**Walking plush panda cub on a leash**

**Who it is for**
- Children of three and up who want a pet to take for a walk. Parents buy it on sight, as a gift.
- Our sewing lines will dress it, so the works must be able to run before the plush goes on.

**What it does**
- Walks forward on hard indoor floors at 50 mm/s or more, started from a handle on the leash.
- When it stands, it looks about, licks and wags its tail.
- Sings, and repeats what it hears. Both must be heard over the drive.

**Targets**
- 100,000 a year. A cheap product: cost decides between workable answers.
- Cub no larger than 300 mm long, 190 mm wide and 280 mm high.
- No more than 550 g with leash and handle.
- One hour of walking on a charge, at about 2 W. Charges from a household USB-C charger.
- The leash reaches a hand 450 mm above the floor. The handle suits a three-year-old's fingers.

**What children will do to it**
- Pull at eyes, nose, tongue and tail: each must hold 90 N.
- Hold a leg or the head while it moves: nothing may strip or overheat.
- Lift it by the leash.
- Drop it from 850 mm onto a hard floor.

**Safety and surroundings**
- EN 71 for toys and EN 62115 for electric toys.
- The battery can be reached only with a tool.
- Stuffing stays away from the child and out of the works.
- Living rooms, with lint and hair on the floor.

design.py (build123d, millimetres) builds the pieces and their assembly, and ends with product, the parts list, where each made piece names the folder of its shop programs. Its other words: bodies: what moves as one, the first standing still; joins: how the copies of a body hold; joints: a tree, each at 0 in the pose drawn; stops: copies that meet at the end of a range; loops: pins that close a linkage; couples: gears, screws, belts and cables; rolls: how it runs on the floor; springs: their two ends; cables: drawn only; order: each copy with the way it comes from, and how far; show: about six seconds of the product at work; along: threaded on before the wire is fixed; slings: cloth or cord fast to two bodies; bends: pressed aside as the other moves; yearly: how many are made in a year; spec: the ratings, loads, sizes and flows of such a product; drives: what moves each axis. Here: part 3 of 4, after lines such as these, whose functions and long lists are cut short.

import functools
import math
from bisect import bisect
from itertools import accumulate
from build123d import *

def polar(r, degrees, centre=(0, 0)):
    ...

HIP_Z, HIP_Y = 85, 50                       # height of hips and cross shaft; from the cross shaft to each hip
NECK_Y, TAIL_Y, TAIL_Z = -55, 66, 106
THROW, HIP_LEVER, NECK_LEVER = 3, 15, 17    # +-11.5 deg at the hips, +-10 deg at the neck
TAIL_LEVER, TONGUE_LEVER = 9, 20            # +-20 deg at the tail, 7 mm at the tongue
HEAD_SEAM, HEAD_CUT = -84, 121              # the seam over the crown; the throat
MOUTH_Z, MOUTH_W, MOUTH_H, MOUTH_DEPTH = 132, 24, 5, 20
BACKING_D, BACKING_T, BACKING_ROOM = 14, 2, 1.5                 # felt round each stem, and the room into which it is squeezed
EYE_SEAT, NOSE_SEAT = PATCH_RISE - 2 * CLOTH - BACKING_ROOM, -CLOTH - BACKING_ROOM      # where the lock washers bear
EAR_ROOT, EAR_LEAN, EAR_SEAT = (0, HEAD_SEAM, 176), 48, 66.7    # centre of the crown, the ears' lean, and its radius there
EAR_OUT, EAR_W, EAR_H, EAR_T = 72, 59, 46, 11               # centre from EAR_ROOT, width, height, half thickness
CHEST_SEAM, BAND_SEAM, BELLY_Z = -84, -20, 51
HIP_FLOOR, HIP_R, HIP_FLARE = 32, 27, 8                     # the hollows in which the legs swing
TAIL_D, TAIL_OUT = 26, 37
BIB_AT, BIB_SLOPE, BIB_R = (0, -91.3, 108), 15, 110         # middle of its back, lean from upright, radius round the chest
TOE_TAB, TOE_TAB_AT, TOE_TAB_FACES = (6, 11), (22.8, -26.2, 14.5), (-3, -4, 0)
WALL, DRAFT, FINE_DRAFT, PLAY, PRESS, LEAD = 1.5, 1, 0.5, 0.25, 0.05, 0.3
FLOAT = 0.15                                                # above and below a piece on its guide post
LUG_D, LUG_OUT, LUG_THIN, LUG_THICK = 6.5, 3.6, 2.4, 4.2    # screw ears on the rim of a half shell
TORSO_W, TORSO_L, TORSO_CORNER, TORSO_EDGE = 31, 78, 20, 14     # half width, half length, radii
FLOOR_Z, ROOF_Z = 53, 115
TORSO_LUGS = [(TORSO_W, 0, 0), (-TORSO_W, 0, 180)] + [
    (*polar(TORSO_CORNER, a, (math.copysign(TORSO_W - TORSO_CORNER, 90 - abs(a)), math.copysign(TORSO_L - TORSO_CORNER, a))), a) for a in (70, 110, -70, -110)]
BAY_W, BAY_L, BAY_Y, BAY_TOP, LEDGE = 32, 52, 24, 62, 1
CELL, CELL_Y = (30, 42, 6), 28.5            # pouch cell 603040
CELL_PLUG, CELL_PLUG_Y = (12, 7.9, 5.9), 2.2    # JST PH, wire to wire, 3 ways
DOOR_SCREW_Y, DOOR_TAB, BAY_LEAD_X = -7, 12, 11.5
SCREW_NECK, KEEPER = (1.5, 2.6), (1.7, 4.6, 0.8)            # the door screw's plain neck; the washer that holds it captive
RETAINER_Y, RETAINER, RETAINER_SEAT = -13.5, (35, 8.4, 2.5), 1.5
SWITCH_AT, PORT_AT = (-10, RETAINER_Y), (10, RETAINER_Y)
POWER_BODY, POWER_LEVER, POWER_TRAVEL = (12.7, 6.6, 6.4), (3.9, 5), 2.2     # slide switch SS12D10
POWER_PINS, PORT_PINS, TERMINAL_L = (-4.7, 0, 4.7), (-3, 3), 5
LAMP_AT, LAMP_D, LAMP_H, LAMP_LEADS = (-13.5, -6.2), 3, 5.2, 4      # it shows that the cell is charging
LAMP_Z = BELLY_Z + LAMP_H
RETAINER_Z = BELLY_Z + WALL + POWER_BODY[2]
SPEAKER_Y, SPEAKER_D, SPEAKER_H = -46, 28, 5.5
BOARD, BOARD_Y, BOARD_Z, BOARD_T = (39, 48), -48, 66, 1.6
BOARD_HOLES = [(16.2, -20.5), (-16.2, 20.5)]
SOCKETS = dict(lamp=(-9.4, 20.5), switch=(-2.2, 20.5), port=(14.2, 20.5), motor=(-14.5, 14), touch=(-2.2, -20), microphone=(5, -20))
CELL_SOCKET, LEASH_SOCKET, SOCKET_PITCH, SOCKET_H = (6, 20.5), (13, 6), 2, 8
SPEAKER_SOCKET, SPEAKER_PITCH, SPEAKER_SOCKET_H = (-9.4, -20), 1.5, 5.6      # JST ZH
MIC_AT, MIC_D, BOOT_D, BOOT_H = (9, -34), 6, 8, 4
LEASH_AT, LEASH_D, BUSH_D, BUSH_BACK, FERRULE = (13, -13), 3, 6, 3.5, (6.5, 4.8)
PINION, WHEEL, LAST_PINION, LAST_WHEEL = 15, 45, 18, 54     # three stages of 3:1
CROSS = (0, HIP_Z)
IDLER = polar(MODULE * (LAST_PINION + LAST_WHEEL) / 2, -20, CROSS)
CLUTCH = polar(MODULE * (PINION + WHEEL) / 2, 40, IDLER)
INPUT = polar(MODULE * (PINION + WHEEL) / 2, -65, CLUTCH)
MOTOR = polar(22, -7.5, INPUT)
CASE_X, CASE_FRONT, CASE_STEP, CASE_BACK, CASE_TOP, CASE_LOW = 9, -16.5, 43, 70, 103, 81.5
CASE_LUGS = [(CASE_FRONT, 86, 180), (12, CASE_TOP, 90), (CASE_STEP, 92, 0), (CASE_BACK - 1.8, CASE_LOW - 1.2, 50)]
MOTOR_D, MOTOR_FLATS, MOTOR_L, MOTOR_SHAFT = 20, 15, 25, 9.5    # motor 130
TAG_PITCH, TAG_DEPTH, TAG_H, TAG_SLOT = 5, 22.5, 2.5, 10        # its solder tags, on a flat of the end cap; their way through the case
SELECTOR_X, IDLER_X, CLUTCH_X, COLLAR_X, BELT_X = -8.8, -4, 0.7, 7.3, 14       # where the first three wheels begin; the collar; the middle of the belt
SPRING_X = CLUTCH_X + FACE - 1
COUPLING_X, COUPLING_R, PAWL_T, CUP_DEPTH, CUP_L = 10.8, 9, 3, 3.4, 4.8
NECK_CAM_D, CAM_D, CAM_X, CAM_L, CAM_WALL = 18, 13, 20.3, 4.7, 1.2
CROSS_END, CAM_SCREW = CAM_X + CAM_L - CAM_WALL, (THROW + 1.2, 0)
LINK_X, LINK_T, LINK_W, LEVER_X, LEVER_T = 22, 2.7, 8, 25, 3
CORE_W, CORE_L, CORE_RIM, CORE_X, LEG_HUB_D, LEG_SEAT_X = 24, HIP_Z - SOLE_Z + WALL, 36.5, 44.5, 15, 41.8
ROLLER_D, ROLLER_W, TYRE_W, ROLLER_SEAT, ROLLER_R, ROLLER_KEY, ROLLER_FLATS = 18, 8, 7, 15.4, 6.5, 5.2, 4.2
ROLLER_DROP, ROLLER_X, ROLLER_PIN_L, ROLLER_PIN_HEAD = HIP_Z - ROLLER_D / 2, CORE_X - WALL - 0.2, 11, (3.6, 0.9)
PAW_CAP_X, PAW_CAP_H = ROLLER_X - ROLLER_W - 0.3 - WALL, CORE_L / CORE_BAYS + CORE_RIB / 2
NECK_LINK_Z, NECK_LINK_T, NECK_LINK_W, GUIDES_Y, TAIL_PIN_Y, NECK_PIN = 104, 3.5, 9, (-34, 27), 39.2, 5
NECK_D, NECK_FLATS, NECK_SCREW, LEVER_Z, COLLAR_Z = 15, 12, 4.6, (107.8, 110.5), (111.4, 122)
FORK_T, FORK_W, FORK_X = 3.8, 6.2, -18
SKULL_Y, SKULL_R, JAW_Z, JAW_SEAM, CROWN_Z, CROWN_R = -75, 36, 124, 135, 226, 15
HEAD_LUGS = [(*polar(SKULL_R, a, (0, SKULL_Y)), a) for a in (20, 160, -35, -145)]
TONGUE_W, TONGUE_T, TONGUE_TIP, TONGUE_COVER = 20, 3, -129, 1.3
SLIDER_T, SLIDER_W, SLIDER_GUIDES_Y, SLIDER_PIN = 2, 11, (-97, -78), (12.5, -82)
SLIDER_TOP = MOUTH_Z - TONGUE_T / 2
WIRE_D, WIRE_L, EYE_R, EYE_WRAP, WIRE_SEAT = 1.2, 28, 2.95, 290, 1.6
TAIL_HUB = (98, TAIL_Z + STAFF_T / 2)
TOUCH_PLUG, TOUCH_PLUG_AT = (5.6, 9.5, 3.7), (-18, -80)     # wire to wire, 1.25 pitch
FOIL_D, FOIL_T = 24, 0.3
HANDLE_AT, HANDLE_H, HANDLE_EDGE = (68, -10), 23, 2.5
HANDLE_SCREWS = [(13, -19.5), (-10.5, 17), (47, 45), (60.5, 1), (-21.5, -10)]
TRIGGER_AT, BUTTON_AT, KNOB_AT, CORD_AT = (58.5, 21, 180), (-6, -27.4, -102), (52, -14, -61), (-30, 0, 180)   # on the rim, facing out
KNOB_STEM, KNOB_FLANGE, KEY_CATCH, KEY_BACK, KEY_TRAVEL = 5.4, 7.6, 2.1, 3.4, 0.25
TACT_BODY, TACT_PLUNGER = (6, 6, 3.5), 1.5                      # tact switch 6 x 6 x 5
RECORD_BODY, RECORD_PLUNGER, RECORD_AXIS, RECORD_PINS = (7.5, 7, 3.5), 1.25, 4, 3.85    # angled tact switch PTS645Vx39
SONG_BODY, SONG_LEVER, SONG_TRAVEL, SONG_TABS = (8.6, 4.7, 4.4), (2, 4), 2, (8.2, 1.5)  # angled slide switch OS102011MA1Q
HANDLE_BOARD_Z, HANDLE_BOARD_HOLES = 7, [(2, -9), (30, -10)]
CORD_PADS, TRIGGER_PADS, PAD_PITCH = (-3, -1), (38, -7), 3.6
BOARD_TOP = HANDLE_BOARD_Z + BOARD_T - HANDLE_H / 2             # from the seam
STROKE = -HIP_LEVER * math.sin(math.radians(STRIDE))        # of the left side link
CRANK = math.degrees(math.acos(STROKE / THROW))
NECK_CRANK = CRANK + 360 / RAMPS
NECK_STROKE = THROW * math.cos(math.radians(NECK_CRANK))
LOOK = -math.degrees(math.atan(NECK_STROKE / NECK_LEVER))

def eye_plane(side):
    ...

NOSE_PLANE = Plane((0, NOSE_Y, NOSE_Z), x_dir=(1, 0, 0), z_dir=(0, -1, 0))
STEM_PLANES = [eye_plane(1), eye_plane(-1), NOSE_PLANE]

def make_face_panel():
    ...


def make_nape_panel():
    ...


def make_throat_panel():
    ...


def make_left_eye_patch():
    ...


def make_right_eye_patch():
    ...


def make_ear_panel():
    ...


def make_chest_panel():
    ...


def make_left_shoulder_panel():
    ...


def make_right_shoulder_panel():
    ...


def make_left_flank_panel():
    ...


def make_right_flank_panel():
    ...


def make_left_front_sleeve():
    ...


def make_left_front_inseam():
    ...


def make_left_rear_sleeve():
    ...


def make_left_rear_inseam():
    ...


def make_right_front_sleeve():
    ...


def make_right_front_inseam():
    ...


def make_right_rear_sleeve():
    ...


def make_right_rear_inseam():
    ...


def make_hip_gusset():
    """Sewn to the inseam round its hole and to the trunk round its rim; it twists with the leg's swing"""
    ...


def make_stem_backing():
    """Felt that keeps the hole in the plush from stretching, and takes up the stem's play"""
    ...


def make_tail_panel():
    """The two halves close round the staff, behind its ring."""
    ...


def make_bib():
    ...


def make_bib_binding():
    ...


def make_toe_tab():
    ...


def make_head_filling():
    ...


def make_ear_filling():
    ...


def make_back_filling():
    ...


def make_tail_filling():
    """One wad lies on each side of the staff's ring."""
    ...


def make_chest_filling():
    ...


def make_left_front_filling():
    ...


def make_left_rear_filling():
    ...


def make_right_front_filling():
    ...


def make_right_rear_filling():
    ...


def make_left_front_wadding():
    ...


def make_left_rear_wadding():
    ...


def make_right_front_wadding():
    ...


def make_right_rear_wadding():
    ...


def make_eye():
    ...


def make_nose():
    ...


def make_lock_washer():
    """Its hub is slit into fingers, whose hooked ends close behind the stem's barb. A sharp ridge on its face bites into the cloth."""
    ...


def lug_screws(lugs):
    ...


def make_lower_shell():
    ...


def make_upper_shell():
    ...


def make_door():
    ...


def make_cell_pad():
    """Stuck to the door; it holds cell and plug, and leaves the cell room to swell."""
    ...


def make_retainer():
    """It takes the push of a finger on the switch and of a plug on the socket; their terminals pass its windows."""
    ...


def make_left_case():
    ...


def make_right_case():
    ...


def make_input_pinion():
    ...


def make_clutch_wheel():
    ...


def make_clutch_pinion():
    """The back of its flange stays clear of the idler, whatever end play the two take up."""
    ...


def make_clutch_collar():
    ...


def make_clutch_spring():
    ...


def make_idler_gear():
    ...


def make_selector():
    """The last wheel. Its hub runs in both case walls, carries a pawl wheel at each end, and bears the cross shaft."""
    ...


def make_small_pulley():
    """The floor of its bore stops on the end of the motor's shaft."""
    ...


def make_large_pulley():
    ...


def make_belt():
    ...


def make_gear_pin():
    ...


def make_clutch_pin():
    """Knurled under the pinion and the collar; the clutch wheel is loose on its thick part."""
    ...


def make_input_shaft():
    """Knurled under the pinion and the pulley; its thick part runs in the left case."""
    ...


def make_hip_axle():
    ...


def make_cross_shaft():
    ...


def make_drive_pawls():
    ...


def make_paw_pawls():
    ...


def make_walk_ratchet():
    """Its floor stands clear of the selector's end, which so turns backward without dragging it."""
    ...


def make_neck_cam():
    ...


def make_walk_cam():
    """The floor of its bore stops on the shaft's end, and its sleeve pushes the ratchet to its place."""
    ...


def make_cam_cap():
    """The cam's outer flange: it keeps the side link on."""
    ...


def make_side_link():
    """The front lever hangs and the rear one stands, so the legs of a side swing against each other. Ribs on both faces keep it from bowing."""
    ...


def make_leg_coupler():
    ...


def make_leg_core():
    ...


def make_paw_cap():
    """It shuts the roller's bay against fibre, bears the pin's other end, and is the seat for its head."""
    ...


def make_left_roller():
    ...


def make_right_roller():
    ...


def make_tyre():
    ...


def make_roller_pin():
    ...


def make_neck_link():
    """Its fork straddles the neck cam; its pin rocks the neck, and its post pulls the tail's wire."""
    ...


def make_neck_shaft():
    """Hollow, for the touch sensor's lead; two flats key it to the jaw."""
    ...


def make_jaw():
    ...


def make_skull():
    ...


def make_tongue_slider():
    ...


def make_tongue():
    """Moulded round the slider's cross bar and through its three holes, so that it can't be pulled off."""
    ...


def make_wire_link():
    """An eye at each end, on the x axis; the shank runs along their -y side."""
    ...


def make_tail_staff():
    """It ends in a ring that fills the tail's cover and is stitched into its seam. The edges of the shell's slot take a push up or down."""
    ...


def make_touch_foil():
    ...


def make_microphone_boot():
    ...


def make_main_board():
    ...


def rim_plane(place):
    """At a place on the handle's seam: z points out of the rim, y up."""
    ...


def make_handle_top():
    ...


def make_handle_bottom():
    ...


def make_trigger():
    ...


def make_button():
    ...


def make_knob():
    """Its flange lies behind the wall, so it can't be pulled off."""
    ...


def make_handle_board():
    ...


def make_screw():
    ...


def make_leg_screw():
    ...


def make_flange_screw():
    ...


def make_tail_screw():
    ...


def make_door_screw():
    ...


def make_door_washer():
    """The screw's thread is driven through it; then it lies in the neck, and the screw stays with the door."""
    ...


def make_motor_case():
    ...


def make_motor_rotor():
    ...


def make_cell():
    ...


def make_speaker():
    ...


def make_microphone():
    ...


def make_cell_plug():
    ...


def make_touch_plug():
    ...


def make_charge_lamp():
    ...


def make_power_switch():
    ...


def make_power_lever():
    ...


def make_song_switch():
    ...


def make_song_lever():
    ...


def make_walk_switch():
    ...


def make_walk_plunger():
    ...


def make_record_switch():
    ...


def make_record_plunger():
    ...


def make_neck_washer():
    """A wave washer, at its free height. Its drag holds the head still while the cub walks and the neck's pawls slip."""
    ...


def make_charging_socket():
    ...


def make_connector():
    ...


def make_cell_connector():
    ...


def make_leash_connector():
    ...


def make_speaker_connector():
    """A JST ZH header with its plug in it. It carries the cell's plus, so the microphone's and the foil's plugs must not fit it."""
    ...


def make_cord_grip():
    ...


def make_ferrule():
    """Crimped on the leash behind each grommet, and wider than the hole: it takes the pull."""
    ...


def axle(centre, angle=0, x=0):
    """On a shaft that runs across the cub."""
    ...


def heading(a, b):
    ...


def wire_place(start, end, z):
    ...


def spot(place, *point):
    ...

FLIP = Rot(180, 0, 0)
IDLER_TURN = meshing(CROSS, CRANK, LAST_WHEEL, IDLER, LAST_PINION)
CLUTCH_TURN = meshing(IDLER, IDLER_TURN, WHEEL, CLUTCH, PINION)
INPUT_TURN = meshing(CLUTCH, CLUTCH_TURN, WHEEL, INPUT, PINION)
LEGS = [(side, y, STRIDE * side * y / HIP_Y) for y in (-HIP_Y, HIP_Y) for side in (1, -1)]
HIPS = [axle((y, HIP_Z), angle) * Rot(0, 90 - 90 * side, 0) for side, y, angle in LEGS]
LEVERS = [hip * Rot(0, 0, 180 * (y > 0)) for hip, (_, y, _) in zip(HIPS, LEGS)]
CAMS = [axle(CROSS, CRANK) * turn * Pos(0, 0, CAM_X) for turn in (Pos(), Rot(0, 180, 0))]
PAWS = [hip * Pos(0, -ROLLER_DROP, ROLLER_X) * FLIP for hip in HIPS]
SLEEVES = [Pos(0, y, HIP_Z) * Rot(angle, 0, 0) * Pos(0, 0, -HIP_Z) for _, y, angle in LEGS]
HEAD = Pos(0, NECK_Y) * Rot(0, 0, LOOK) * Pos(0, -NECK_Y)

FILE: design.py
EARS = [HEAD * Pos(*EAR_ROOT) * Rot(0, EAR_LEAN * side, 0) * Pos(0, 0, EAR_OUT) * Rot(90, 0, 0) for side in (1, -1)]
TONGUE_POST, POST_IN_HEAD = (TONGUE_LEVER, NECK_Y), polar(TONGUE_LEVER, -LOOK, (0, NECK_Y))
LICK = POST_IN_HEAD[1] - math.sqrt(WIRE_L ** 2 - (POST_IN_HEAD[0] - SLIDER_PIN[0]) ** 2) - SLIDER_PIN[1]
TONGUE = HEAD * Pos(0, LICK)
TONGUE_PIN = spot(TONGUE, *SLIDER_PIN)[:2]
LINK_POST, TAIL_AXIS = (-NECK_LEVER, TAIL_PIN_Y + NECK_STROKE), (0, TAIL_Y)
TAIL_SPAN = math.dist(LINK_POST, TAIL_AXIS)
WAG = heading(TAIL_AXIS, LINK_POST) + 180 - math.degrees(math.acos((TAIL_LEVER ** 2 + TAIL_SPAN ** 2 - WIRE_L ** 2) / (2 * TAIL_LEVER * TAIL_SPAN)))
TAIL = Pos(*TAIL_AXIS) * Rot(0, 0, WAG)
TAIL_PIN = spot(TAIL, -TAIL_LEVER, 0)[:2]
BIB = Pos(*BIB_AT) * Rot(90 - BIB_SLOPE, 0, 0)
POWER = Pos(*SWITCH_AT, BELLY_Z + WALL) * FLIP
MAIN_BOARD = Pos(0, BOARD_Y, BOARD_Z)
GRIP = Pos(*HANDLE_AT)
KEYS = [GRIP * rim_plane(place).location for place in (TRIGGER_AT, BUTTON_AT)]
WALK_SWITCH = KEYS[0] * Pos(0, 0, -KEY_BACK - TACT_PLUNGER)
RECORD_SWITCH = KEYS[1] * Pos(0, BOARD_TOP + RECORD_AXIS, -KEY_BACK - RECORD_PLUNGER)
SONGS = GRIP * rim_plane(KNOB_AT).location
SONG_SWITCH = SONGS * Pos(0, BOARD_TOP + SONG_BODY[1] / 2, -KEY_BACK)
CORD_START, CORD_END = Pos(*LEASH_AT, ROOF_Z), GRIP * rim_plane(CORD_AT).location

if __name__ == "__main__":
    screw, flange_screw, leg_screw, connector, cord_grip = make_screw(), make_flange_screw(), make_leg_screw(), make_connector(), make_cord_grip()
    ferrule, drive_pawls, walk_cam, side_link, hip_axle = make_ferrule(), make_drive_pawls(), make_walk_cam(), make_side_link(), make_hip_axle()
    coupler, leg_core, paw_pawls, tyre, roller_pin = make_leg_coupler(), make_leg_core(), make_paw_pawls(), make_tyre(), make_roller_pin()
    left_roller, right_roller, wire_link, eye, lock_washer = make_left_roller(), make_right_roller(), make_wire_link(), make_eye(), make_lock_washer()
    ear_panel, ear_filling, tail_panel, tail_filling = make_ear_panel(), make_ear_filling(), make_tail_panel(), make_tail_filling()
    cam_cap, paw_cap, hip_gusset, stem_backing = make_cam_cap(), make_paw_cap(), make_hip_gusset(), make_stem_backing()
    assembly = Compound(children=[
        Pos() * make_lower_shell(),  # Lower shell-1
        Pos() * make_upper_shell(),  # Upper shell-1
        *[Pos(*p, HIP_Z - LUG_THIN) * FLIP * screw for p in lug_screws(TORSO_LUGS)],  # Torso screw
        Pos(0, BAY_Y, BELLY_Z) * make_door(),  # Door-1
        Pos(0, DOOR_SCREW_Y, BELLY_Z) * FLIP * make_door_screw(),  # Door screw-1
        Pos(0, DOOR_SCREW_Y, BELLY_Z + WALL) * make_door_washer(),  # Door washer-1
        Pos(0, BAY_Y, BELLY_Z + WALL) * make_cell_pad(),  # Cell pad-1
        Pos(0, CELL_Y, BAY_TOP - WALL - CELL[2]) * make_cell(),  # Cell-1
        Pos(0, CELL_PLUG_Y, BAY_TOP - WALL) * make_cell_plug(),  # Cell plug-1
        POWER * make_power_switch(),  # Power switch-1
        POWER * Pos(-POWER_TRAVEL / 2, 0) * make_power_lever(),  # Power lever-1
        Pos(0, RETAINER_Y, RETAINER_Z) * make_retainer(),  # Retainer-1
        Pos(0, RETAINER_Y, RETAINER_Z) * screw,  # Retainer screw-1
        Pos(*PORT_AT, BELLY_Z + WALL) * make_charging_socket(),  # Charging socket-1
        Pos(*LAMP_AT, LAMP_Z) * FLIP * make_charge_lamp(),  # Charge lamp-1
        Pos(0, SPEAKER_Y, FLOOR_Z + WALL) * make_speaker(),  # Speaker-1
        MAIN_BOARD * make_main_board(),  # Main board-1
        *[MAIN_BOARD * Pos(*p, BOARD_T) * connector for p in SOCKETS.values()],  # Connector
        MAIN_BOARD * Pos(*CELL_SOCKET, BOARD_T) * make_cell_connector(),  # Cell connector-1
        MAIN_BOARD * Pos(*LEASH_SOCKET, BOARD_T) * make_leash_connector(),  # Leash connector-1
        MAIN_BOARD * Pos(*SPEAKER_SOCKET, BOARD_T) * make_speaker_connector(),  # Speaker connector-1
        *[MAIN_BOARD * Pos(*p, BOARD_T) * screw for p in BOARD_HOLES],  # Board screw
        Pos(*MIC_AT, ROOF_Z - WALL - BOOT_H) * make_microphone_boot(),  # Microphone boot-1
        Pos(*MIC_AT, ROOF_Z - WALL - BOOT_H) * make_microphone(),  # Microphone-1
        *[place * cord_grip for place in (CORD_START, CORD_END)],  # Cord grip
        *[place * Pos(0, 0, -BUSH_BACK) * ferrule for place in (CORD_START, CORD_END)],  # Cord ferrule
        axle((0, 0)) * make_left_case(),  # Left case-1
        axle((0, 0)) * make_right_case(),  # Right case-1
        *[axle(p, x=-LUG_THIN) * FLIP * screw for p in lug_screws(CASE_LUGS)],  # Case screw
        axle(MOTOR, x=CASE_X) * make_motor_case(),  # Motor-1
        axle(MOTOR, x=CASE_X) * make_motor_rotor(),  # Motor rotor-1
        axle(MOTOR, x=BELT_X) * make_small_pulley(),  # Small pulley-1
        axle(INPUT, heading(INPUT, MOTOR), BELT_X) * make_belt(),  # Belt-1
        axle(INPUT, x=BELT_X) * make_large_pulley(),  # Large pulley-1
        axle(INPUT) * make_input_shaft(),  # Input shaft-1
        axle(INPUT, INPUT_TURN) * make_input_pinion(),  # Input pinion-1
        axle(IDLER) * make_gear_pin(),  # Gear pin-1
        axle(CLUTCH) * make_clutch_pin(),  # Clutch pin-1
        axle(CLUTCH, CLUTCH_TURN) * make_clutch_wheel(),  # Clutch wheel-1
        axle(CLUTCH, CLUTCH_TURN) * make_clutch_pinion(),  # Clutch pinion-1
        axle(CLUTCH, x=SPRING_X) * make_clutch_spring(),  # Clutch spring-1
        axle(CLUTCH) * make_clutch_collar(),  # Clutch collar-1
        axle(IDLER, IDLER_TURN) * make_idler_gear(),  # Idler gear-1
        axle(CROSS, CRANK) * make_selector(),  # Selector-1
        *[axle(CROSS, CRANK) * turn * Pos(0, 0, COUPLING_X) * drive_pawls for turn in (Pos(), FLIP)],  # Drive pawls
        axle(CROSS, CRANK, COUPLING_X) * make_walk_ratchet(),  # Walk ratchet-1
        axle(CROSS, NECK_CRANK, -COUPLING_X) * FLIP * make_neck_cam(),  # Neck cam-1
        axle(CROSS, CRANK) * make_cross_shaft(),  # Cross shaft-1
        *[cam * walk_cam for cam in CAMS],  # Walk cam
        *[cam * Pos(0, 0, CAM_L) * cam_cap for cam in CAMS],  # Cam cap
        *[cam * Pos(*CAM_SCREW, CAM_L + CAM_WALL) * flange_screw for cam in CAMS],  # Cam screw
        *[axle((side * STROKE, HIP_Z), x=side * (LINK_X + LINK_T / 2)) * side_link for side in (1, -1)],  # Side link
        *[axle((y, HIP_Z)) * hip_axle for y in (-HIP_Y, HIP_Y)],  # Hip axle
        *[lever * coupler for lever in LEVERS],  # Leg coupler
        *[lever * Pos(0, -HIP_LEVER, LINK_X - 0.3) * FLIP * flange_screw for lever in LEVERS],  # Lever screw
        *[hip * leg_core for hip in HIPS],  # Leg core
        *[hip * Pos(0, 0, LEG_SEAT_X) * leg_screw for hip in HIPS],  # Leg screw
        *[paw * Pos(0, 0, PAWL_T / 2) * Rot(90 + 90 * side, 0, 0) * Pos(0, 0, -PAWL_T / 2) * paw_pawls for paw, (side, _, _) in zip(PAWS, LEGS)],  # Paw pawls
        *[paw * left_roller for paw in PAWS[::2]],  # Left roller
        *[paw * right_roller for paw in PAWS[1::2]],  # Right roller
        *[paw * tyre for paw in PAWS],  # Tyre
        *[hip * paw_cap for hip in HIPS],  # Paw cap
        *[hip * Pos(0, -ROLLER_DROP, PAW_CAP_X) * roller_pin for hip in HIPS],  # Roller pin
        Pos(0, NECK_STROKE) * make_neck_link(),  # Neck link-1
        *[Pos(-NECK_LEVER, y, NECK_LINK_Z - FLOAT) * FLIP * flange_screw for y in GUIDES_Y],  # Link screw
        HEAD * Pos(0, NECK_Y) * make_neck_shaft(),  # Neck shaft-1
        HEAD * Pos(0, NECK_Y, LEVER_Z[1]) * make_neck_washer(),  # Neck spring washer-1
        TAIL * make_tail_staff(),  # Tail staff-1
        Pos(*TAIL_AXIS, TAIL_HUB[0] - FLOAT) * FLIP * make_tail_screw(),  # Tail screw-1
        wire_place(TAIL_PIN, LINK_POST, NECK_LINK_Z - WIRE_SEAT / 2) * wire_link,  # Wire link-1

        wire_place(TONGUE_POST, TONGUE_PIN, SLIDER_TOP + WIRE_SEAT / 2) * wire_link,  # Wire link-2
        *[Pos(*p, NECK_LINK_Z - WIRE_SEAT) * FLIP * flange_screw for p in (LINK_POST, TAIL_PIN)],  # Wire screw
        *[Pos(*p, SLIDER_TOP + WIRE_SEAT) * flange_screw for p in (TONGUE_POST, TONGUE_PIN)],  # Wire screw
        HEAD * make_jaw(),  # Jaw-1
        *[HEAD * Pos(x, NECK_Y, JAW_Z + WALL) * screw for x in (NECK_SCREW, -NECK_SCREW)],  # Neck screw
        TONGUE * make_tongue_slider(),  # Tongue slider-1
        TONGUE * make_tongue(),  # Tongue-1
        *[HEAD * Pos(0, y, SLIDER_TOP + FLOAT) * flange_screw for y in SLIDER_GUIDES_Y],  # Slider screw
        HEAD * Pos(*TOUCH_PLUG_AT, JAW_Z + WALL) * make_touch_plug(),  # Touch plug-1
        HEAD * make_skull(),  # Skull-1
        HEAD * Pos(0, SKULL_Y, CROWN_Z - WALL - FOIL_T) * make_touch_foil(),  # Touch foil-1
        *[HEAD * Pos(*p, JAW_SEAM + LUG_THIN) * screw for p in lug_screws(HEAD_LUGS)],  # Head screw
        HEAD * make_head_filling(),  # Head filling-1
        HEAD * make_face_panel(),  # Face panel-1
        HEAD * make_nape_panel(),  # Nape panel-1
        HEAD * Pos(0, 0, HEAD_CUT) * make_throat_panel(),  # Throat panel-1
        HEAD * eye_plane(1).location * make_left_eye_patch(),  # Left eye patch-1
        HEAD * eye_plane(-1).location * make_right_eye_patch(),  # Right eye patch-1
        *[HEAD * eye_plane(side).location * eye for side in (1, -1)],  # Eye
        HEAD * NOSE_PLANE.location * make_nose(),  # Nose-1
        *[HEAD * seat.offset(z + (BACKING_ROOM - BACKING_T) / 2).location * stem_backing for seat, z in zip(STEM_PLANES, (0, 0, NOSE_SEAT))],  # Stem backing
        *[HEAD * seat.offset(z).location * lock_washer for seat, z in zip(STEM_PLANES, (EYE_SEAT, EYE_SEAT, NOSE_SEAT))],  # Lock washer
        *[ear * Rot(0, back, 0) * ear_panel for ear in EARS for back in (0, 180)],  # Ear panel
        *[ear * ear_filling for ear in EARS],  # Ear filling
        Pos() * make_back_filling(),  # Back filling-1
        Pos() * make_chest_filling(),  # Chest filling-1
        Pos() * make_chest_panel(),  # Chest panel-1
        Pos() * make_left_shoulder_panel(),  # Left shoulder panel-1
        Pos() * make_right_shoulder_panel(),  # Right shoulder panel-1
        Pos() * make_left_flank_panel(),  # Left flank panel-1
        Pos() * make_right_flank_panel(),  # Right flank panel-1
        *[TAIL * Pos(0, TAIL_OUT, TAIL_Z) * Rot(0, under, 0) * tail_panel for under in (0, 180)],  # Tail panel
        *[TAIL * Pos(0, TAIL_OUT, TAIL_Z) * Rot(0, under, 0) * tail_filling for under in (0, 180)],  # Tail filling
        *[hip * Pos(0, 0, HIP_FLOOR) * hip_gusset for hip in HIPS],  # Hip gusset
        SLEEVES[0] * make_left_front_sleeve(),  # Left front sleeve-1
        SLEEVES[0] * make_left_front_inseam(),  # Left front inseam-1
        SLEEVES[0] * make_left_front_filling(),  # Left front filling-1
        SLEEVES[0] * make_left_front_wadding(),  # Left front wadding-1
        SLEEVES[1] * make_right_front_sleeve(),  # Right front sleeve-1
        SLEEVES[1] * make_right_front_inseam(),  # Right front inseam-1
        SLEEVES[1] * make_right_front_filling(),  # Right front filling-1
        SLEEVES[1] * make_right_front_wadding(),  # Right front wadding-1
        SLEEVES[2] * make_left_rear_sleeve(),  # Left rear sleeve-1
        SLEEVES[2] * make_left_rear_inseam(),  # Left rear inseam-1
        SLEEVES[2] * make_left_rear_filling(),  # Left rear filling-1
        SLEEVES[2] * make_left_rear_wadding(),  # Left rear wadding-1
        SLEEVES[3] * make_right_rear_sleeve(),  # Right rear sleeve-1
        SLEEVES[3] * make_right_rear_inseam(),  # Right rear inseam-1
        SLEEVES[3] * make_right_rear_filling(),  # Right rear filling-1
        SLEEVES[3] * make_right_rear_wadding(),  # Right rear wadding-1
        SLEEVES[0] * Plane(TOE_TAB_AT, x_dir=(-TOE_TAB_FACES[1], TOE_TAB_FACES[0], 0), z_dir=TOE_TAB_FACES).location * make_toe_tab(),  # Toe tab-1
        BIB * make_bib(),  # Bib-1
        BIB * make_bib_binding(),  # Bib binding-1
        GRIP * make_handle_bottom(),  # Handle bottom-1
        GRIP * make_handle_top(),  # Handle top-1
        *[GRIP * Pos(*p, HANDLE_H / 2 + LUG_THIN) * screw for p in HANDLE_SCREWS],  # Handle screw
        GRIP * Pos(0, 0, HANDLE_BOARD_Z) * make_handle_board(),  # Handle board-1
        *[GRIP * Pos(*p, HANDLE_BOARD_Z + BOARD_T) * screw for p in HANDLE_BOARD_HOLES],  # Board screw
        WALK_SWITCH * make_walk_switch(),  # Walk switch-1
        WALK_SWITCH * make_walk_plunger(),  # Walk plunger-1
        RECORD_SWITCH * make_record_switch(),  # Record switch-1
        RECORD_SWITCH * make_record_plunger(),  # Record plunger-1
        SONG_SWITCH * make_song_switch(),  # Song switch-1
        SONG_SWITCH * Pos(-SONG_TRAVEL / 2, 0) * make_song_lever(),  # Song lever-1
        KEYS[0] * make_trigger(),  # Trigger-1
        KEYS[1] * make_button(),  # Button-1
        SONGS * Pos(-SONG_TRAVEL / 2, 0) * make_knob(),  # Knob-1
    ])


# ---- The product
def copies(name, *numbers):
    return [f"{name}-{k}" for k in numbers or [1]]


def ones(*names):
    return [f"{name}-1" for name in names]


def made(material, finish, *names, **more):
    return {name: {"folder": name.lower().replace(" ", "_"), "material": material, "finish": finish, **more} for name in names}


def bought(what, finish, grams, *names, **more):
    return {name: {"bought": what, "finish": finish, "grams": grams, **more} for name in names}


def tapping(d, pitch, start, end):
    return {"threads": [{"male": True, "d": d, "pitch": -pitch, "from": [0, 0, -start], "to": [0, 0, -end]}], "material": "steel"}


def put(names, way=None, travel=40, **more):
    return {"put": names, **({"from": list(way), "travel": travel} if way else {}), **more}


def facing(place, way=1):
    return [round(way * v, 4) for v in Plane(place).z_dir]


def hinge(name, on, at, axis, **more):
    return {"name": name, "type": "hinge", "on": on, "moves": name, "at": list(at), "axis": list(axis), **more}


def slide(name, on, at, axis, travel, **more):
    return {"name": name, "type": "slide", "on": on, "moves": name, "at": list(at), "axis": list(axis), "range": [round(v, 2) for v in travel], **more}


def about(middle, half):
    return [round(-half - middle, 2), round(half - middle, 2)]


def cable(d, colour, points, start, end):
    """Through (body, point), leaving along start and arriving along end."""
    spots = [Vector(*p) for _, p in points]
    ways = [Vector(start), *((b - a).normalized() + (c - b).normalized() for a, b, c in zip(spots, spots[1:], spots[2:])), Vector(end)]
    return {"d": d, "finish": colour, "through": [[on, [round(v, 2) for v in p], [round(v, 3) for v in w.normalized()]] for (on, _), p, w in zip(points, spots, ways)]}


def pins(place, ways, pitch=SOCKET_PITCH, height=SOCKET_H):
    """Where the cores enter the plug that stands at this place on the main board."""
    return [(place[0] + pitch * (k - (ways - 1) / 2), BOARD_Y + place[1], BOARD_Z + BOARD_T + height) for k in range(ways)]


def coil(start, sweep, top, bottom):
    """A spare turn of lead between the fences, from this angle on."""
    count = abs(sweep) // 45
    return [(*polar(COIL_R, start + sweep * k / count, COIL_AT), top + (bottom - top) * k / count) for k in range(count + 1)]


def lead(socket_place, starts, way, *points, apart=(1.3, 0, 0), **plug):
    """Cores, side by side, from the terminals of a part to its plug on the main board."""
    colours = [RED, BLACK] if len(starts) == 2 else [RED, YELLOW, BLACK]
    return [cable(1, colour, [("frame", p) for p in (start, *(Vector(p) + Vector(apart) * (k - (len(starts) - 1) / 2) for p in points), end)], way, DOWN)
            for k, (colour, start, end) in enumerate(zip(colours, starts, pins(socket_place, len(starts), **plug)))]


LEFT, RIGHT, FRONT, BACK, UP, DOWN = (1, 0, 0), (-1, 0, 0), (0, -1, 0), (0, 1, 0), (0, 0, 1), (0, 0, -1)
CELL_PLUG_Z, TERMINAL_Z = BAY_TOP - WALL - CELL_PLUG[2] / 2, RETAINER_Z + TERMINAL_L
TOUCH = Pos(*TOUCH_PLUG_AT, JAW_Z + WALL + TOUCH_PLUG[2] / 2)
RED, YELLOW, WHITE, BLACK = "#c0281e plastic", "yellow plastic", "white plastic", "black plastic"
COIL_AT, COIL_R = (3.2, -30.5), 9
LEG_NAMES = ["Left front", "Right front", "Left rear", "Right rear"]
LEG_JOINTS = [f"{name.lower()} leg" for name in LEG_NAMES]
PAW_JOINTS = [f"{name.lower()} roller" for name in LEG_NAMES]
HEADERS = copies("Connector", *range(1, len(SOCKETS) + 1)) + ones("Cell connector", "Leash connector", "Speaker connector")
HIP_PANELS = [f"{side} {part} panel" for part in ("shoulder", "flank") for side in ("Left", "Right")]
ROLLERS = ["Left roller-1", "Right roller-1", "Left roller-2", "Right roller-2"]
SWING, TURN = math.ceil(math.degrees(math.asin(THROW / HIP_LEVER))), math.degrees(math.atan(THROW / NECK_LEVER))
ACROSS, AHEAD = list(Plane(HEAD).x_dir), list(Plane(HEAD).y_dir * -1)
# The leash's braided jacket: out of the back, looped on the left flank, and into the handle
LEASH = [("frame", p) for p in (
    (*LEASH_AT, 106.5), (*LEASH_AT, 120), (*LEASH_AT, 131), (24, -16, 139), (40, -23, 127), (48, -21, 108), (51, -11, 86),
    (53, 1, 72), (56, 13, 66), (57, 15, 77), (53, 15, 93), (51, 6, 108), (51, -4, 110), (52, -8, 99), (55, 1, 81),
    (60, 8, 67), (57, 4, 57), (52, 9, 57), (58, 14, 63), (62, 4, 71), (57, -5, 68), (51, -12, 60), (43, -15, 47))
] + [("handle", p) for p in ((26, -14, 33), (16, -11, 20), *(spot(CORD_END, 0, 0, z) for z in (12, 4, -8.5)))]
FIBRE, WADDING = "polyester fibre filling", "bonded polyester wadding"
NATURAL, BLACK_FUR, WHITE_FUR = "#ece6cf plastic", "#141416 fabric", "#f7f6f2 fabric"

product = {
    "name": "Walking plush panda cub with leash handle",
    "yearly": 100000,
    "pieces": {
        **made("fabric", WHITE_FUR, "Face panel", "Nape panel", "Throat panel", "Chest panel", "Left flank panel", "Right flank panel", "Tail panel", "Bib"),
        **made("fabric", BLACK_FUR, "Left eye patch", "Right eye patch", "Ear panel", "Left shoulder panel", "Right shoulder panel", "Hip gusset",
               *[f"{leg} {part}" for leg in LEG_NAMES for part in ("sleeve", "inseam")]),
        **made("fabric", "#2f9a4c fabric", "Bib binding"),
        **made("fabric", "#1fa3a8 fabric", "Toe tab"),
        **made("felt", "white fabric", "Stem backing"),
        **made("PC", "#2a2624 plastic", "Eye"),
        **made("ABS", "#94602f plastic", "Nose"),
        **made("TPE", "#ee5a3a plastic", "Tongue"),
        **made("TPE", "#1fa3a8 rubber", "Tyre"),
        **made("TPE", "black rubber", "Microphone boot"),
        **made("foam", "dark grey rubber", "Cell pad"),
        **made("ABS", NATURAL, "Lower shell", "Upper shell", "Door", "Retainer", "Jaw", "Skull"),
        **made("ABS", "black plastic", "Leg core", "Paw cap"),
        **made("ABS", "#f1f0ee plastic", "Handle top", "Handle bottom", "Trigger", "Button", "Knob"),
        **made("acetal (POM)", "white plastic", "Small pulley", "Large pulley", "Input pinion", "Clutch pinion", "Clutch collar", "Selector", "Walk ratchet", "Neck cam",
               "Walk cam", "Cam cap", "Leg coupler", "Left roller", "Right roller", "Neck shaft", "Tongue slider"),
        **made("PA6", "#d8c99a plastic", "Left case", "Right case", "Clutch wheel", "Idler gear", "Side link", "Lock washer", "Tail staff"),
        **made("PA6-GF30", "#b8ad8a plastic", "Neck link"),
        **made("PA6", "#d8c99a plastic", "Drive pawls", "Paw pawls", flexible=True),
        **made("steel C45", "nickel steel", "Gear pin", "Hip axle"),
        **made("cold-heading steel C10C", "nickel steel", "Roller pin", "Clutch pin", "Input shaft", "Cross shaft"),
        **made("stainless spring steel 301", "stainless steel", "Wire link"),
        **made("stainless steel 304", "stainless steel", "Clutch spring"),
        **made("brass C260", "brass", "Touch foil"),
        **made("FR4", "green", "Main board", "Handle board"),
        **{name: {"bought": "TAPPING 2.2x6.5"}
           for name in ("Torso screw", "Retainer screw", "Board screw", "Case screw", "Neck screw", "Head screw", "Handle screw")},
        "Leg screw": {"bought": "TAPPING 2.6x8"},
        **bought("flange-head tapping screw PWA 2.2 x 5", "zinc steel", 0.3, "Link screw", "Wire screw", "Slider screw", "Lever screw", "Cam screw",
                 **tapping(2.2, 0.99, 0, 5)),
        **bought("flange-head tapping screw PWA 2.6 x 8", "zinc steel", 0.6, "Tail screw", **tapping(2.6, 1.17, 0, 8)),
        **bought("captive tapping screw 2.2 x 8, necked under the head", "zinc steel", 0.3, "Door screw", **tapping(2.2, 0.99, SCREW_NECK[1], 8)),
        **bought("nylon retaining washer for a 2.2 screw", "white plastic", 0.02, "Door washer", material="PA6", flexible=True),
        **bought("DC motor 130, 3.7 V 1.5 W, 7000 rpm, with knurled shaft and suppressor", "zinc steel", 11, "Motor"),
        **bought("DC motor 130, 3.7 V 1.5 W, 7000 rpm, with knurled shaft and suppressor", "steel", 6, "Motor rotor"),
        # drawn stretched by 10%: it passes 1.6 N, twice what the clutch needs to let go
        **bought("round rubber belt 21 x 1.5", "black rubber", 0.15, "Belt", material="rubber NBR"),
        **bought("lithium polymer cell 603040, 3.7 V 800 mAh, with protection and 10k thermistor", "aluminium", 16, "Cell"),
        **bought("speaker 28 mm 8 ohm 0.5 W", "dark green plastic", 6, "Speaker"),
        **bought("electret microphone 6 mm", "aluminium", 0.3, "Microphone"),
        **bought("slide switch SS12D10, 3 A", "zinc steel", 1.3, "Power switch"),
        **bought("slide switch SS12D10, 3 A", "black plastic", 0.2, "Power lever"),
        **bought("angled slide switch OS102011MA1Q, 0.1 A", "zinc steel", 0.5, "Song switch"),
        **bought("angled slide switch OS102011MA1Q, 0.1 A", "black plastic", 0.05, "Song lever"),
        **bought("tact switch 6 x 6 x 5, 50 mA", "black plastic", 0.25, "Walk switch"),
        **bought("tact switch 6 x 6 x 5, 50 mA", "black plastic", 0.05, "Walk plunger"),
        **bought("angled tact switch PTS645VL39, 50 mA", "black plastic", 0.4, "Record switch"),
        **bought("angled tact switch PTS645VL39, 50 mA", "black plastic", 0.05, "Record plunger"),
        **bought("USB-C charging socket 5 V 1 A, with CC resistors", "black plastic", 1.2, "Charging socket"),
        **bought("JST PH header and plug, 2 ways, 2 A", "white plastic", 0.25, "Connector"),
        **bought("JST PH header and plug, 3 ways, 2 A", "white plastic", 0.3, "Cell connector"),
        **bought("JST PH header and plug, 4 ways, 2 A", "white plastic", 0.4, "Leash connector"),
        **bought("JST ZH header and plug, 2 ways, 1 A", "white plastic", 0.1, "Speaker connector"),
        **bought("JST PH wire-to-wire plug and socket, 3 ways, 2 A", "white plastic", 0.4, "Cell plug"),
        **bought("wire-to-wire plug and socket, 1.25 pitch, 2 ways, 1 A", "white plastic", 0.15, "Touch plug"),
        "Charge lamp": {"bought": "LED 3", "finish": "red plastic"},
        **bought("crimp ferrule for 3 mm cord, with 9 mm flange", "aluminium", 0.4, "Cord ferrule", material="aluminium"),
        **bought("wave washer 15.5 x 18.5 x 0.2, 1.4 high, 10 N at 0.9", "stainless steel", 0.12, "Neck spring washer",
                 material="stainless spring steel 301", flexible=True),
        **bought("strain relief grommet for 3 mm cord", "black rubber", 0.2, "Cord grip", material="rubber"),
        # fibre and wadding at 25 g a litre
        **bought(WADDING, "white fabric", 11.2, "Head filling", material="polyester"),
        **bought(WADDING, "white fabric", 3.6, "Back filling", material="polyester"),
        **bought(FIBRE, "white fabric", 1.4, "Left front filling", "Right front filling", material="polyester"),
        **bought(FIBRE, "white fabric", 0.9, "Left rear filling", "Right rear filling", material="polyester"),
        **bought(FIBRE, "white fabric", 0.5, "Ear filling", material="polyester"),
        **bought(WADDING, "white fabric", 0.4, "Chest filling", material="polyester"),
        **bought(FIBRE, "white fabric", 0.1, "Tail filling", material="polyester"),
        **bought(WADDING, "white fabric", 0.6, *[f"{leg} wadding" for leg in LEG_NAMES], material="polyester"),
    },
    "bodies": {
        "frame": ["Lower shell-1"],
        "motor": ones("Motor rotor", "Small pulley"),
        "input": ones("Large pulley", "Input shaft", "Input pinion"),
        "clutch": ones("Clutch pin", "Clutch wheel", "Clutch pinion", "Clutch spring", "Clutch collar"),
        "idler": ones("Idler gear"),
        "selector": ones("Selector") + copies("Drive pawls", 1, 2),
        "walk coupling": ones("Cross shaft", "Walk ratchet") + [c for name in ("Walk cam", "Cam cap", "Cam screw") for c in copies(name, 1, 2)],
        "neck coupling": ones("Neck cam"),
        "left link": copies("Side link", 1),
        "right link": copies("Side link", 2),
        **{joint: [f"{part}-{k}" for part in ("Leg coupler", "Lever screw", "Leg core", "Leg screw", "Paw pawls", "Paw cap", "Roller pin")]
            + ones(f"{leg} sleeve", f"{leg} inseam", f"{leg} filling", f"{leg} wadding") + ones("Toe tab") * (k == 1)
           for k, (joint, leg) in enumerate(zip(LEG_JOINTS, LEG_NAMES), 1)},
        **{joint: [hub, f"Tyre-{k}"] for k, (joint, hub) in enumerate(zip(PAW_JOINTS, ROLLERS), 1)},
        "neck link": ones("Neck link", "Wire screw"),
        "head": ones("Neck shaft", "Neck spring washer", "Jaw", "Skull", "Touch foil", "Touch plug", "Head filling", "Face panel", "Nape panel", "Throat panel",
                     "Left eye patch", "Right eye patch", "Nose")
        + [c for name in ("Neck screw", "Slider screw", "Eye", "Ear filling") for c in copies(name, 1, 2)] + copies("Lock washer", 1, 2, 3)
        + copies("Stem backing", 1, 2, 3) + copies("Head screw", 1, 2, 3, 4) + copies("Ear panel", 1, 2, 3, 4),
        "tongue": ones("Tongue slider", "Tongue") + copies("Wire screw", 4),
        "tongue wire": copies("Wire link", 2),
        "tail": ones("Tail staff") + copies("Tail panel", 1, 2) + copies("Tail filling", 1, 2) + copies("Wire screw", 2),
        "tail wire": copies("Wire link", 1),
        "power switch": ones("Power lever"),
        "handle": ones("Handle bottom", "Handle top", "Handle board") + copies("Handle screw", 1, 2, 3, 4, 5) + copies("Board screw", 3, 4)
        + ones("Walk switch", "Record switch", "Song switch") + copies("Cord grip", 2) + copies("Cord ferrule", 2),
        "walk trigger": ones("Trigger", "Walk plunger"),
        "record button": ones("Button", "Record plunger"),
        "song knob": ones("Knob", "Song lever"),
    },
    "joins": [
        *[[*ones(a, b), "press"] for a, b in (
            ("Motor rotor", "Small pulley"), ("Input shaft", "Large pulley"), ("Input shaft", "Input pinion"), ("Clutch pin", "Clutch pinion"),
            ("Clutch pin", "Clutch collar"), ("Cross shaft", "Walk ratchet"), ("Microphone boot", "Upper shell"), ("Microphone", "Microphone boot"),
            ("Cord grip", "Upper shell"), ("Knob", "Song lever"))],
        ["Tongue-1", "Tongue slider-1", "overmould"],
        *[[f"{a}-{k}", f"{b}-1", "press"] for a, b in (("Drive pawls", "Selector"), ("Walk cam", "Cross shaft")) for k in (1, 2)],
        *[[f"{a}-{k}", f"Leg core-{k}", "press"] for a in ("Paw pawls", "Roller pin") for k in (1, 2, 3, 4)],
        *[[f"Tyre-{k}", hub, "press"] for k, hub in enumerate(ROLLERS, 1)],
        *[[f"Lock washer-{k}", stem_of, "snap"] for k, stem_of in enumerate(("Eye-1", "Eye-2", "Nose-1"), 1)],
        *[[*ones(a, b), "glue"] for a, b in (
            ("Speaker", "Lower shell"), ("Cell pad", "Door"), ("Touch foil", "Skull"), ("Face panel", "Jaw"), ("Touch plug", "Jaw"), ("Charge lamp", "Lower shell"))],
        *[[f"{name}-1", "Lower shell-1", "glue"] for name in HIP_PANELS],
        *[[f"{leg} {cloth}-1", f"{sole}-{k}", "glue"] for k, leg in enumerate(LEG_NAMES, 1) for cloth, sole in (("sleeve", "Leg core"), ("inseam", "Paw cap"))],
        *[[f"Hip gusset-{k}", f"{name}-1", "sew"] for k, (leg, trunk) in enumerate(zip(LEG_NAMES, HIP_PANELS), 1) for name in (f"{leg} inseam", trunk)],
        *[[header, "Main board-1", "solder"] for header in HEADERS],
        ["Record switch-1", "Handle board-1", "solder"], ["Song switch-1", "Handle board-1", "solder"],
        *[[*ones(a, b), "sew"] for a, b in (
            ("Face panel", "Nape panel"), ("Throat panel", "Face panel"), ("Throat panel", "Nape panel"),
            ("Left eye patch", "Face panel"), ("Right eye patch", "Face panel"), ("Bib", "Chest panel"), ("Bib binding", "Bib"),
            ("Left shoulder panel", "Right shoulder panel"), ("Left flank panel", "Right flank panel"), ("Toe tab", "Left front inseam"), ("Tail panel", "Tail staff"),
            *[(f"{side} shoulder panel", other) for side in ("Left", "Right") for other in ("Chest panel", f"{side} flank panel")],
            *[(f"{leg} sleeve", f"{leg} inseam") for leg in LEG_NAMES])],
        ["Tail panel-1", "Tail panel-2", "sew"], ["Ear panel-1", "Ear panel-2", "sew"], ["Ear panel-3", "Ear panel-4", "sew"],
        *[[f"Ear panel-{k}", skin, "sew"] for k, skin in enumerate(["Face panel-1", "Nape panel-1"] * 2, 1)],
    ],
    "joints": [
        *[hinge(name, "frame", (0, *centre), LEFT) for name, centre in (("selector", CROSS), ("idler", IDLER), ("clutch", CLUTCH), ("input", INPUT), ("motor", MOTOR))],
        hinge("walk coupling", "selector", (0, *CROSS), LEFT, holds_by=["Drive pawls-1", "Walk ratchet-1"]),
        hinge("neck coupling", "selector", (-COUPLING_X - CUP_L, *CROSS), LEFT, holds_by=["Drive pawls-2", "Neck cam-1"]),
        *[hinge(joint, "frame", (side * TORSO_W, y, HIP_Z), LEFT, range=about(angle, SWING)) for joint, (side, y, angle) in zip(LEG_JOINTS, LEGS)],
        *[hinge(name, joint, spot(hip, 0, -HIP_LEVER, LINK_X + LINK_T / 2), LEFT) for name, joint, hip in zip(("left link", "right link"), LEG_JOINTS, HIPS)],
        *[hinge(name, joint, spot(paw, 0, 0, ROLLER_W / 2), LEFT) for name, joint, paw in zip(PAW_JOINTS, LEG_JOINTS, PAWS)],
        slide("neck link", "frame", (-NECK_LEVER, 0, NECK_LINK_Z), BACK, about(NECK_STROKE, THROW)),
        hinge("head", "frame", (0, NECK_Y, ROOF_Z), UP, range=about(LOOK, TURN)),
        slide("tongue", "head", spot(TONGUE, 0, TONGUE_TIP, MOUTH_Z), AHEAD, about(-LICK, 3.7)),
        hinge("tongue wire", "frame", (*TONGUE_POST, SLIDER_TOP + WIRE_SEAT / 2), UP),
        hinge("tail", "frame", (*TAIL_AXIS, TAIL_Z), UP, range=about(WAG, 20.5)),
        hinge("tail wire", "neck link", (*LINK_POST, NECK_LINK_Z - WIRE_SEAT / 2), UP),
        slide("power switch", "frame", spot(POWER, 0, 0, 0), LEFT, (0, POWER_TRAVEL), holds_by=["Power lever-1", "Power switch-1"]),
        slide("handle", "frame", (*HANDLE_AT, 0), (0.6, 0, 0.8), (0, 120), loose=True),
        # each key is put back by the dome inside its switch
        *[slide(name, "handle", spot(place, 0, 0, 0), facing(place, -1), (0, KEY_TRAVEL), holds_by="hand")
          for name, place in zip(("walk trigger", "record button"), KEYS)],
        slide("song knob", "handle", spot(SONGS, 0, 0, 0), list(Plane(SONGS).x_dir), (0, SONG_TRAVEL), holds_by=["Song lever-1", "Song switch-1"]),
    ],
    "stops": [
        {"joint": name, "at": end, "between": ones(f"{unit} {mover}", f"{unit} switch")} for name, unit, mover, travel in (
            ("power switch", "Power", "lever", POWER_TRAVEL), ("song knob", "Song", "lever", SONG_TRAVEL),
            ("walk trigger", "Walk", "plunger", KEY_TRAVEL), ("record button", "Record", "plunger", KEY_TRAVEL)) for end in (0, travel)
    ],
    "loops": [
        *[{"between": [name, joint], "at": spot(hip, 0, HIP_LEVER, LINK_X + LINK_T / 2), "axis": LEFT}
          for name, joint, hip in zip(("left link", "right link"), LEG_JOINTS[2:], HIPS[2:])],
        *[{"between": [name, "walk coupling"], "type": "slot", "at": [side * (LINK_X + LINK_T / 2), *polar(side * THROW, CRANK, CROSS)], "axis": LEFT, "along": UP}
          for name, side in (("left link", 1), ("right link", -1))],
        {"between": ["neck link", "neck coupling"], "type": "slot", "at": [FORK_X, *polar(THROW, NECK_CRANK, CROSS)], "axis": LEFT, "along": UP},
        {"between": ["head", "neck link"], "type": "slot", "at": [-NECK_LEVER, NECK_Y + NECK_STROKE, sum(LEVER_Z) / 2], "axis": UP, "along": ACROSS},
        {"between": ["tongue wire", "tongue"], "at": [*TONGUE_PIN, SLIDER_TOP + WIRE_SEAT / 2], "axis": UP},
        {"between": ["tail wire", "tail"], "at": [*TAIL_PIN, NECK_LINK_Z - WIRE_SEAT / 2], "axis": UP},
    ],
    "couples": [
        {"follows": "idler", "drive": "selector", "ratio": -LAST_WHEEL / LAST_PINION, "between": ["Idler gear-1", "Selector-1"]},
        {"follows": "clutch", "drive": "idler", "ratio": -WHEEL / PINION, "between": ["Clutch pinion-1", "Idler gear-1"]},
        {"follows": "input", "drive": "clutch", "ratio": -WHEEL / PINION, "between": ["Input pinion-1", "Clutch wheel-1"]},
        {"follows": "motor", "drive": "input", "between": ["Small pulley-1", "Large pulley-1"], "belt": "Belt-1"},
    ],
    "bends": [["Drive pawls-1", "Walk ratchet-1"], ["Drive pawls-2", "Neck cam-1"], ["Neck spring washer-1", "Upper shell-1"],
              *[[f"Paw pawls-{k}", hub] for k, hub in enumerate(ROLLERS, 1)]],
    "slings": [[f"Hip gusset-{k}", "frame", joint] for k, joint in enumerate(LEG_JOINTS, 1)],
    "springs": [{"copy": "Clutch spring-1", "from": ["clutch", [SPRING_X, *CLUTCH]], "to": ["clutch", [COLLAR_X, *CLUTCH]]}],
    # 1 mN m at 7000 rpm through 67.5:1; the clutch sets the peak
    "drives": [{"joint": "selector", "by": ["Motor-1", "Motor rotor-1"], "rated": 0.04, "peak": 0.1, "speed": 620}],
    "rolls": {"along": FRONT, "wheels": [[joint, f"Tyre-{k}"] for k, joint in enumerate(PAW_JOINTS, 1)]},
    # Rails: USB 5 V 0.25 A, from the charging socket by the port lead to the charger U1, which charges for 6 h at most and only from 3 to 45 C
    #   (thermistor, third core of the cell lead) and lights the lamp (lamp lead). While USB is there, Q9 cuts off all loads.
    #   Cell 3.7 V, by the cell lead, resettable fuse F1, the switch lead and Q9 to all else: 0.5 A walking, 1.3 A at stall.
    #   Logic 3 V, 20 mA, from regulator U3, for controller U2, sound memory U4 and the handle.
    # Motor: H-bridge Q2 to Q5 (4 A), motor lead; U2 reads its current at R18, and stops it after a second over 0.8 A.
    # Speaker: stage Q8 and R13, speaker lead.  Microphone: stages Q1 and Q10 into U2, microphone lead.
    # Touch foil: sensing input of U2, touch lead through the neck.  Trigger, button and knob: inputs of U2, four-core leash.
    # The power switch cuts the drive; there is no brake or encoder.
    "cables": [
        *lead(SOCKETS["motor"], [(CASE_X - TAG_DEPTH, MOTOR[0] + s * TAG_PITCH / 2, MOTOR[1] + MOTOR_FLATS / 2 + TAG_H - 0.5) for s in (1, -1)], RIGHT,
              (-19.5, 56.5, 81.8), (-22.5, 56, 76), (-21.3, 53, 68), (-19.8, 43, 61.5), (-18.9, 32, 59.5), (-18.9, 8, 59.5), (-18.9, -4, 61.5),
              (-18.3, -14, 68), (-17, -24, 80), (-15.3, -31, 82), apart=(1.1, -1.1, 0)),
        *lead(SOCKETS["switch"], [(SWITCH_AT[0] + x, RETAINER_Y, TERMINAL_Z) for x in POWER_PINS[:2]], UP, (-11, -15, 71), (-7, -18.5, 77.5), (-3.3, -24, 80)),
        *lead(SOCKETS["port"], [(PORT_AT[0] + x, RETAINER_Y, TERMINAL_Z) for x in PORT_PINS], UP, (13, -15.5, 71), (16.5, -18.5, 77.5), (15.5, -24, 80)),
        *lead(SOCKETS["lamp"], [(LAMP_AT[0] + x, LAMP_AT[1], LAMP_Z + LAMP_LEADS) for x in (-1.25, 1.25)], UP, (-13.5, -9, 67), (-12.8, -17, 77), (-10.5, -24, 81.5)),
        # the cell's third core is its thermistor's
        *[cable(1, colour, [("frame", (x, y, CELL_PLUG_Z)) for x, y in (
            (-11.5 + k * 1.2, CELL_Y - CELL[1] / 2), (-CELL_PLUG[0] / 2, CELL_PLUG_Y + k * SOCKET_PITCH))], FRONT, LEFT)
          for k, colour in ((-1, RED), (0, YELLOW), (1, BLACK))],
        *lead(CELL_SOCKET, [(CELL_PLUG[0] / 2, CELL_PLUG_Y + k * SOCKET_PITCH, CELL_PLUG_Z) for k in (-1, 0, 1)], LEFT,
              (BAY_LEAD_X, -1.5, 58), (13, -6, 62), (14, -11, 72), (11.5, -19, 80), (7.3, -24.5, 82)),
        *lead(SPEAKER_SOCKET, [(x, SPEAKER_Y - 10, FLOOR_Z + WALL + 3.1) for x in (-5, -3)], (0, -0.6, 0.8),
              (-6, -68, 62), (-7.5, -74.3, 67), (-8.5, -75, 75.5), (-9, -71.5, 79), pitch=SPEAKER_PITCH, height=SPEAKER_SOCKET_H),
        # microphone lead and leash have a spare turn, so that they can be plugged in with the upper shell held 60 above the lower
        *lead(SOCKETS["microphone"], [(MIC_AT[0] + x, MIC_AT[1], ROOF_Z - WALL - BOOT_H + 0.3) for x in (-1, 1)], DOWN,
              *coil(15, 405, 105.5, 100), (1, -31, 99.5), (2, -43, 98), (4, -57, 94), (5, -66, 84), apart=(0, 0, 1.1)),
        # the touch lead parts at a plug on the jaw's floor; each half has slack for its fitting and for the neck's turn
        cable(1, YELLOW, [("head", spot(HEAD, *p)) for p in ((0, SKULL_Y, CROWN_Z - WALL - FOIL_T), (6, -70, 205), (22, -80, 185), (0, -98, 178), (-20, -72, 170),
            (8, -58, 160), (14, -90, 152), (-12, -97, 142), (-17.5, -91.5, 130), spot(TOUCH, 0, -TOUCH_PLUG[1] / 2, 0))], DOWN, [-v for v in AHEAD]),
        cable(1, YELLOW, [("head", spot(HEAD, *p)) for p in (spot(TOUCH, 0, TOUCH_PLUG[1] / 2, 0), (-16, -68, 133), (-6, -58, 138), (0, NECK_Y, 130), (0, NECK_Y, 118))]
              + [("frame", p) for p in ((0, NECK_Y, 104), (-7, -55, 95), (-13, -61, 90), (-8, -66, 86), pins(SOCKETS["touch"], 2)[0])], [-v for v in AHEAD], DOWN),
        cable(LEASH_D, "#111111 fabric", LEASH, UP, facing(CORD_END, -1)),
        *[cable(0.8, colour, [("frame", pin), ("frame", (LEASH_SOCKET[0] + k - 1, -41, 84)),
                              *[("frame", Vector(p) + Vector(0, 0, k * 0.85)) for p in coil(-135, -540, 91, 97)[:-1]], ("frame", (12 + k * 0.6, -17.5 - k * 0.6, 101)),
                              *[(on, Vector(*p) + Vector(k, -k, 0) * 0.4) for on, p in LEASH],
                              *[("handle", spot(GRIP, x, CORD_PADS[1] - k * dy, z))
                                for x, dy, z in ((-16 + k, 0.8, 13.5 + k), (CORD_PADS[0] + k * PAD_PITCH, 0, HANDLE_BOARD_Z + BOARD_T))]], UP, (0.6, 0, -0.8))
          for k, colour, pin in zip((-1.5, -0.5, 0.5, 1.5), (RED, YELLOW, WHITE, BLACK), pins(LEASH_SOCKET, 4))],
        *[cable(1, colour, [("handle", spot(GRIP, *p)) for p in (
            (TRIGGER_AT[0] + 7.5, TRIGGER_AT[1] - TACT_BODY[0] / 2, z), (67, 8, z + 1), (64.8, -0.3, z + 2), (58, -4.7, z + 4), (48, -5, z + 6),
            (TRIGGER_PADS[0] + dx, TRIGGER_PADS[1], HANDLE_BOARD_Z + BOARD_T))], FRONT, DOWN)
          for colour, z, dx in ((RED, 10.5, PAD_PITCH / 2), (BLACK, 12.5, -PAD_PITCH / 2))],
    ],
    # Trunk and legs are sewn into one skin; head and tail, which turn, each have a closed cover of their own.
    # The belt is stretched over its pulleys ("wound"), and the first grommet is squeezed into its hole ("threaded")
    "order": [
        {"group": "input", "steps": [put(ones("Input shaft")), put(ones("Input pinion"), RIGHT)]},
        {"group": "clutch", "steps": [put(ones("Clutch pin")), put(ones("Clutch pinion"), RIGHT),
            *[put(ones(name), LEFT) for name in ("Clutch wheel", "Clutch spring", "Clutch collar")]]},
        {"group": "crank", "steps": [put(ones("Cross shaft")), put(ones("Walk ratchet"), LEFT), put(["Walk cam-1"], LEFT)]},
        *[{"group": f"link {k}", "steps": [put([f"Side link-{k}"]), put(copies("Leg coupler", k, k + 2), out), put(copies("Lever screw", k, k + 2), inward)]}
          for k, out, inward in ((1, LEFT, RIGHT), (2, RIGHT, LEFT))],
        {"group": "drive", "steps": [
            put(ones("Right case")), *[put(names, LEFT) for names in (["Gear pin-1"], ["Selector-1"], ["Idler gear-1"], ["@clutch"], ["@input"],
                ones("Motor", "Motor rotor"), ["Left case-1"])],
            put(copies("Case screw", 1, 2, 3, 4), RIGHT), put(ones("Small pulley", "Large pulley"), LEFT), put(ones("Belt"), in_place="wound"),
            put(["Drive pawls-1"], LEFT), put(["Drive pawls-2"], RIGHT), put(ones("Neck cam"), RIGHT), put(["@crank"], LEFT, 60), put(["Walk cam-2"], RIGHT),
            put(["@link 1"], LEFT), put(["Cam cap-1"], LEFT), put(["Cam screw-1"], LEFT), put(copies("Hip axle", 1, 2), RIGHT, 70),
            put(["@link 2"], RIGHT), put(["Cam cap-2"], RIGHT), put(["Cam screw-2"], RIGHT)]},
        {"group": "board", "steps": [put(ones("Main board")), put(HEADERS, UP)]},
        {"group": "back", "steps": [
            put(ones("Upper shell")), put(ones("Microphone boot"), DOWN), put(ones("Microphone"), DOWN), put(ones("Cord grip"), in_place="threaded"),
            put(ones("Cord ferrule"), DOWN), put(ones("Neck spring washer"), DOWN), put(ones("Neck shaft"), DOWN), put(ones("Neck link"), DOWN),
            put(copies("Link screw", 1, 2), DOWN), put(ones("Tail staff"), DOWN), put(ones("Tail screw"), DOWN),
            put(["Wire link-1"], DOWN), put(copies("Wire screw", 1, 2), DOWN)]},
        put(ones("Lower shell")), put(ones("Power switch", "Power lever"), UP), put(ones("Charging socket", "Speaker", "Charge lamp"), UP),
        put(ones("Retainer"), UP), put(ones("Retainer screw"), UP), put(["@board"], UP), put(copies("Board screw", 1, 2), UP),
        put(["@drive"], UP, 60), put(["@back"], UP, 60), put(copies("Torso screw", 1, 2, 3, 4, 5, 6), DOWN),
        put(ones("Cell", "Cell plug", "Door washer"), DOWN), {"group": "door", "steps": [put(ones("Door")), put(ones("Cell pad"), UP)]},
        put(["@door"], (0, -0.9, -0.45), 30, turn={"at": [0, BAY_Y + BAY_L / 2 - 0.4, BELLY_Z + WALL], "axis": LEFT, "angle": 25}),
        put(ones("Door screw"), DOWN),
        put(ones("Back filling"), UP, 70),
        put(ones("Left shoulder panel"), LEFT, 50), put(ones("Right shoulder panel"), RIGHT, 50), put(ones("Left flank panel"), LEFT, 50),
        put(ones("Right flank panel"), RIGHT, 50),

        {"group": "chest", "steps": [put(ones("Chest panel")), put(ones("Chest filling"), BACK)]}, put(["@chest"], FRONT),
        *[put([f"Tail {part}-{k}"], way) for part in ("filling", "panel") for k, way in ((1, UP), (2, DOWN))],
        {"group": "bib", "steps": [put(ones("Bib")), put(ones("Bib binding"), facing(BIB))]}, put(["@bib"], FRONT),
        *[step for k, (leg, hub, (side, _, _)) in enumerate(zip(LEG_NAMES, ROLLERS, LEGS), 1) for out, inward in [((side, 0, 0), (-side, 0, 0))] for step in (
            {"group": f"roller {k}", "steps": [put([hub]), put([f"Tyre-{k}"], out)]},
            {"group": f"leg {k}", "steps": [put([f"Leg core-{k}"]), *[put([name], inward) for name in (
                f"Paw pawls-{k}", f"@roller {k}", f"Paw cap-{k}", f"Roller pin-{k}", f"{leg} wadding-1", f"{leg} inseam-1")]]},
            *[put([name], out) for name in (f"Hip gusset-{k}", f"@leg {k}", f"Leg screw-{k}", f"{leg} filling-1", f"{leg} sleeve-1")])],
        put(ones("Toe tab"), FRONT),
        put(ones("Throat panel"), UP), put(ones("Jaw"), UP), put(copies("Neck screw", 1, 2), UP),
        {"group": "tongue", "steps": [put(ones("Tongue slider")), put(ones("Tongue"), AHEAD)]},
        put(ones("Touch plug"), UP), put(["@tongue"], UP), put(copies("Slider screw", 1, 2), UP),
        put(["Wire link-2"], UP), put(copies("Wire screw", 3, 4), UP),
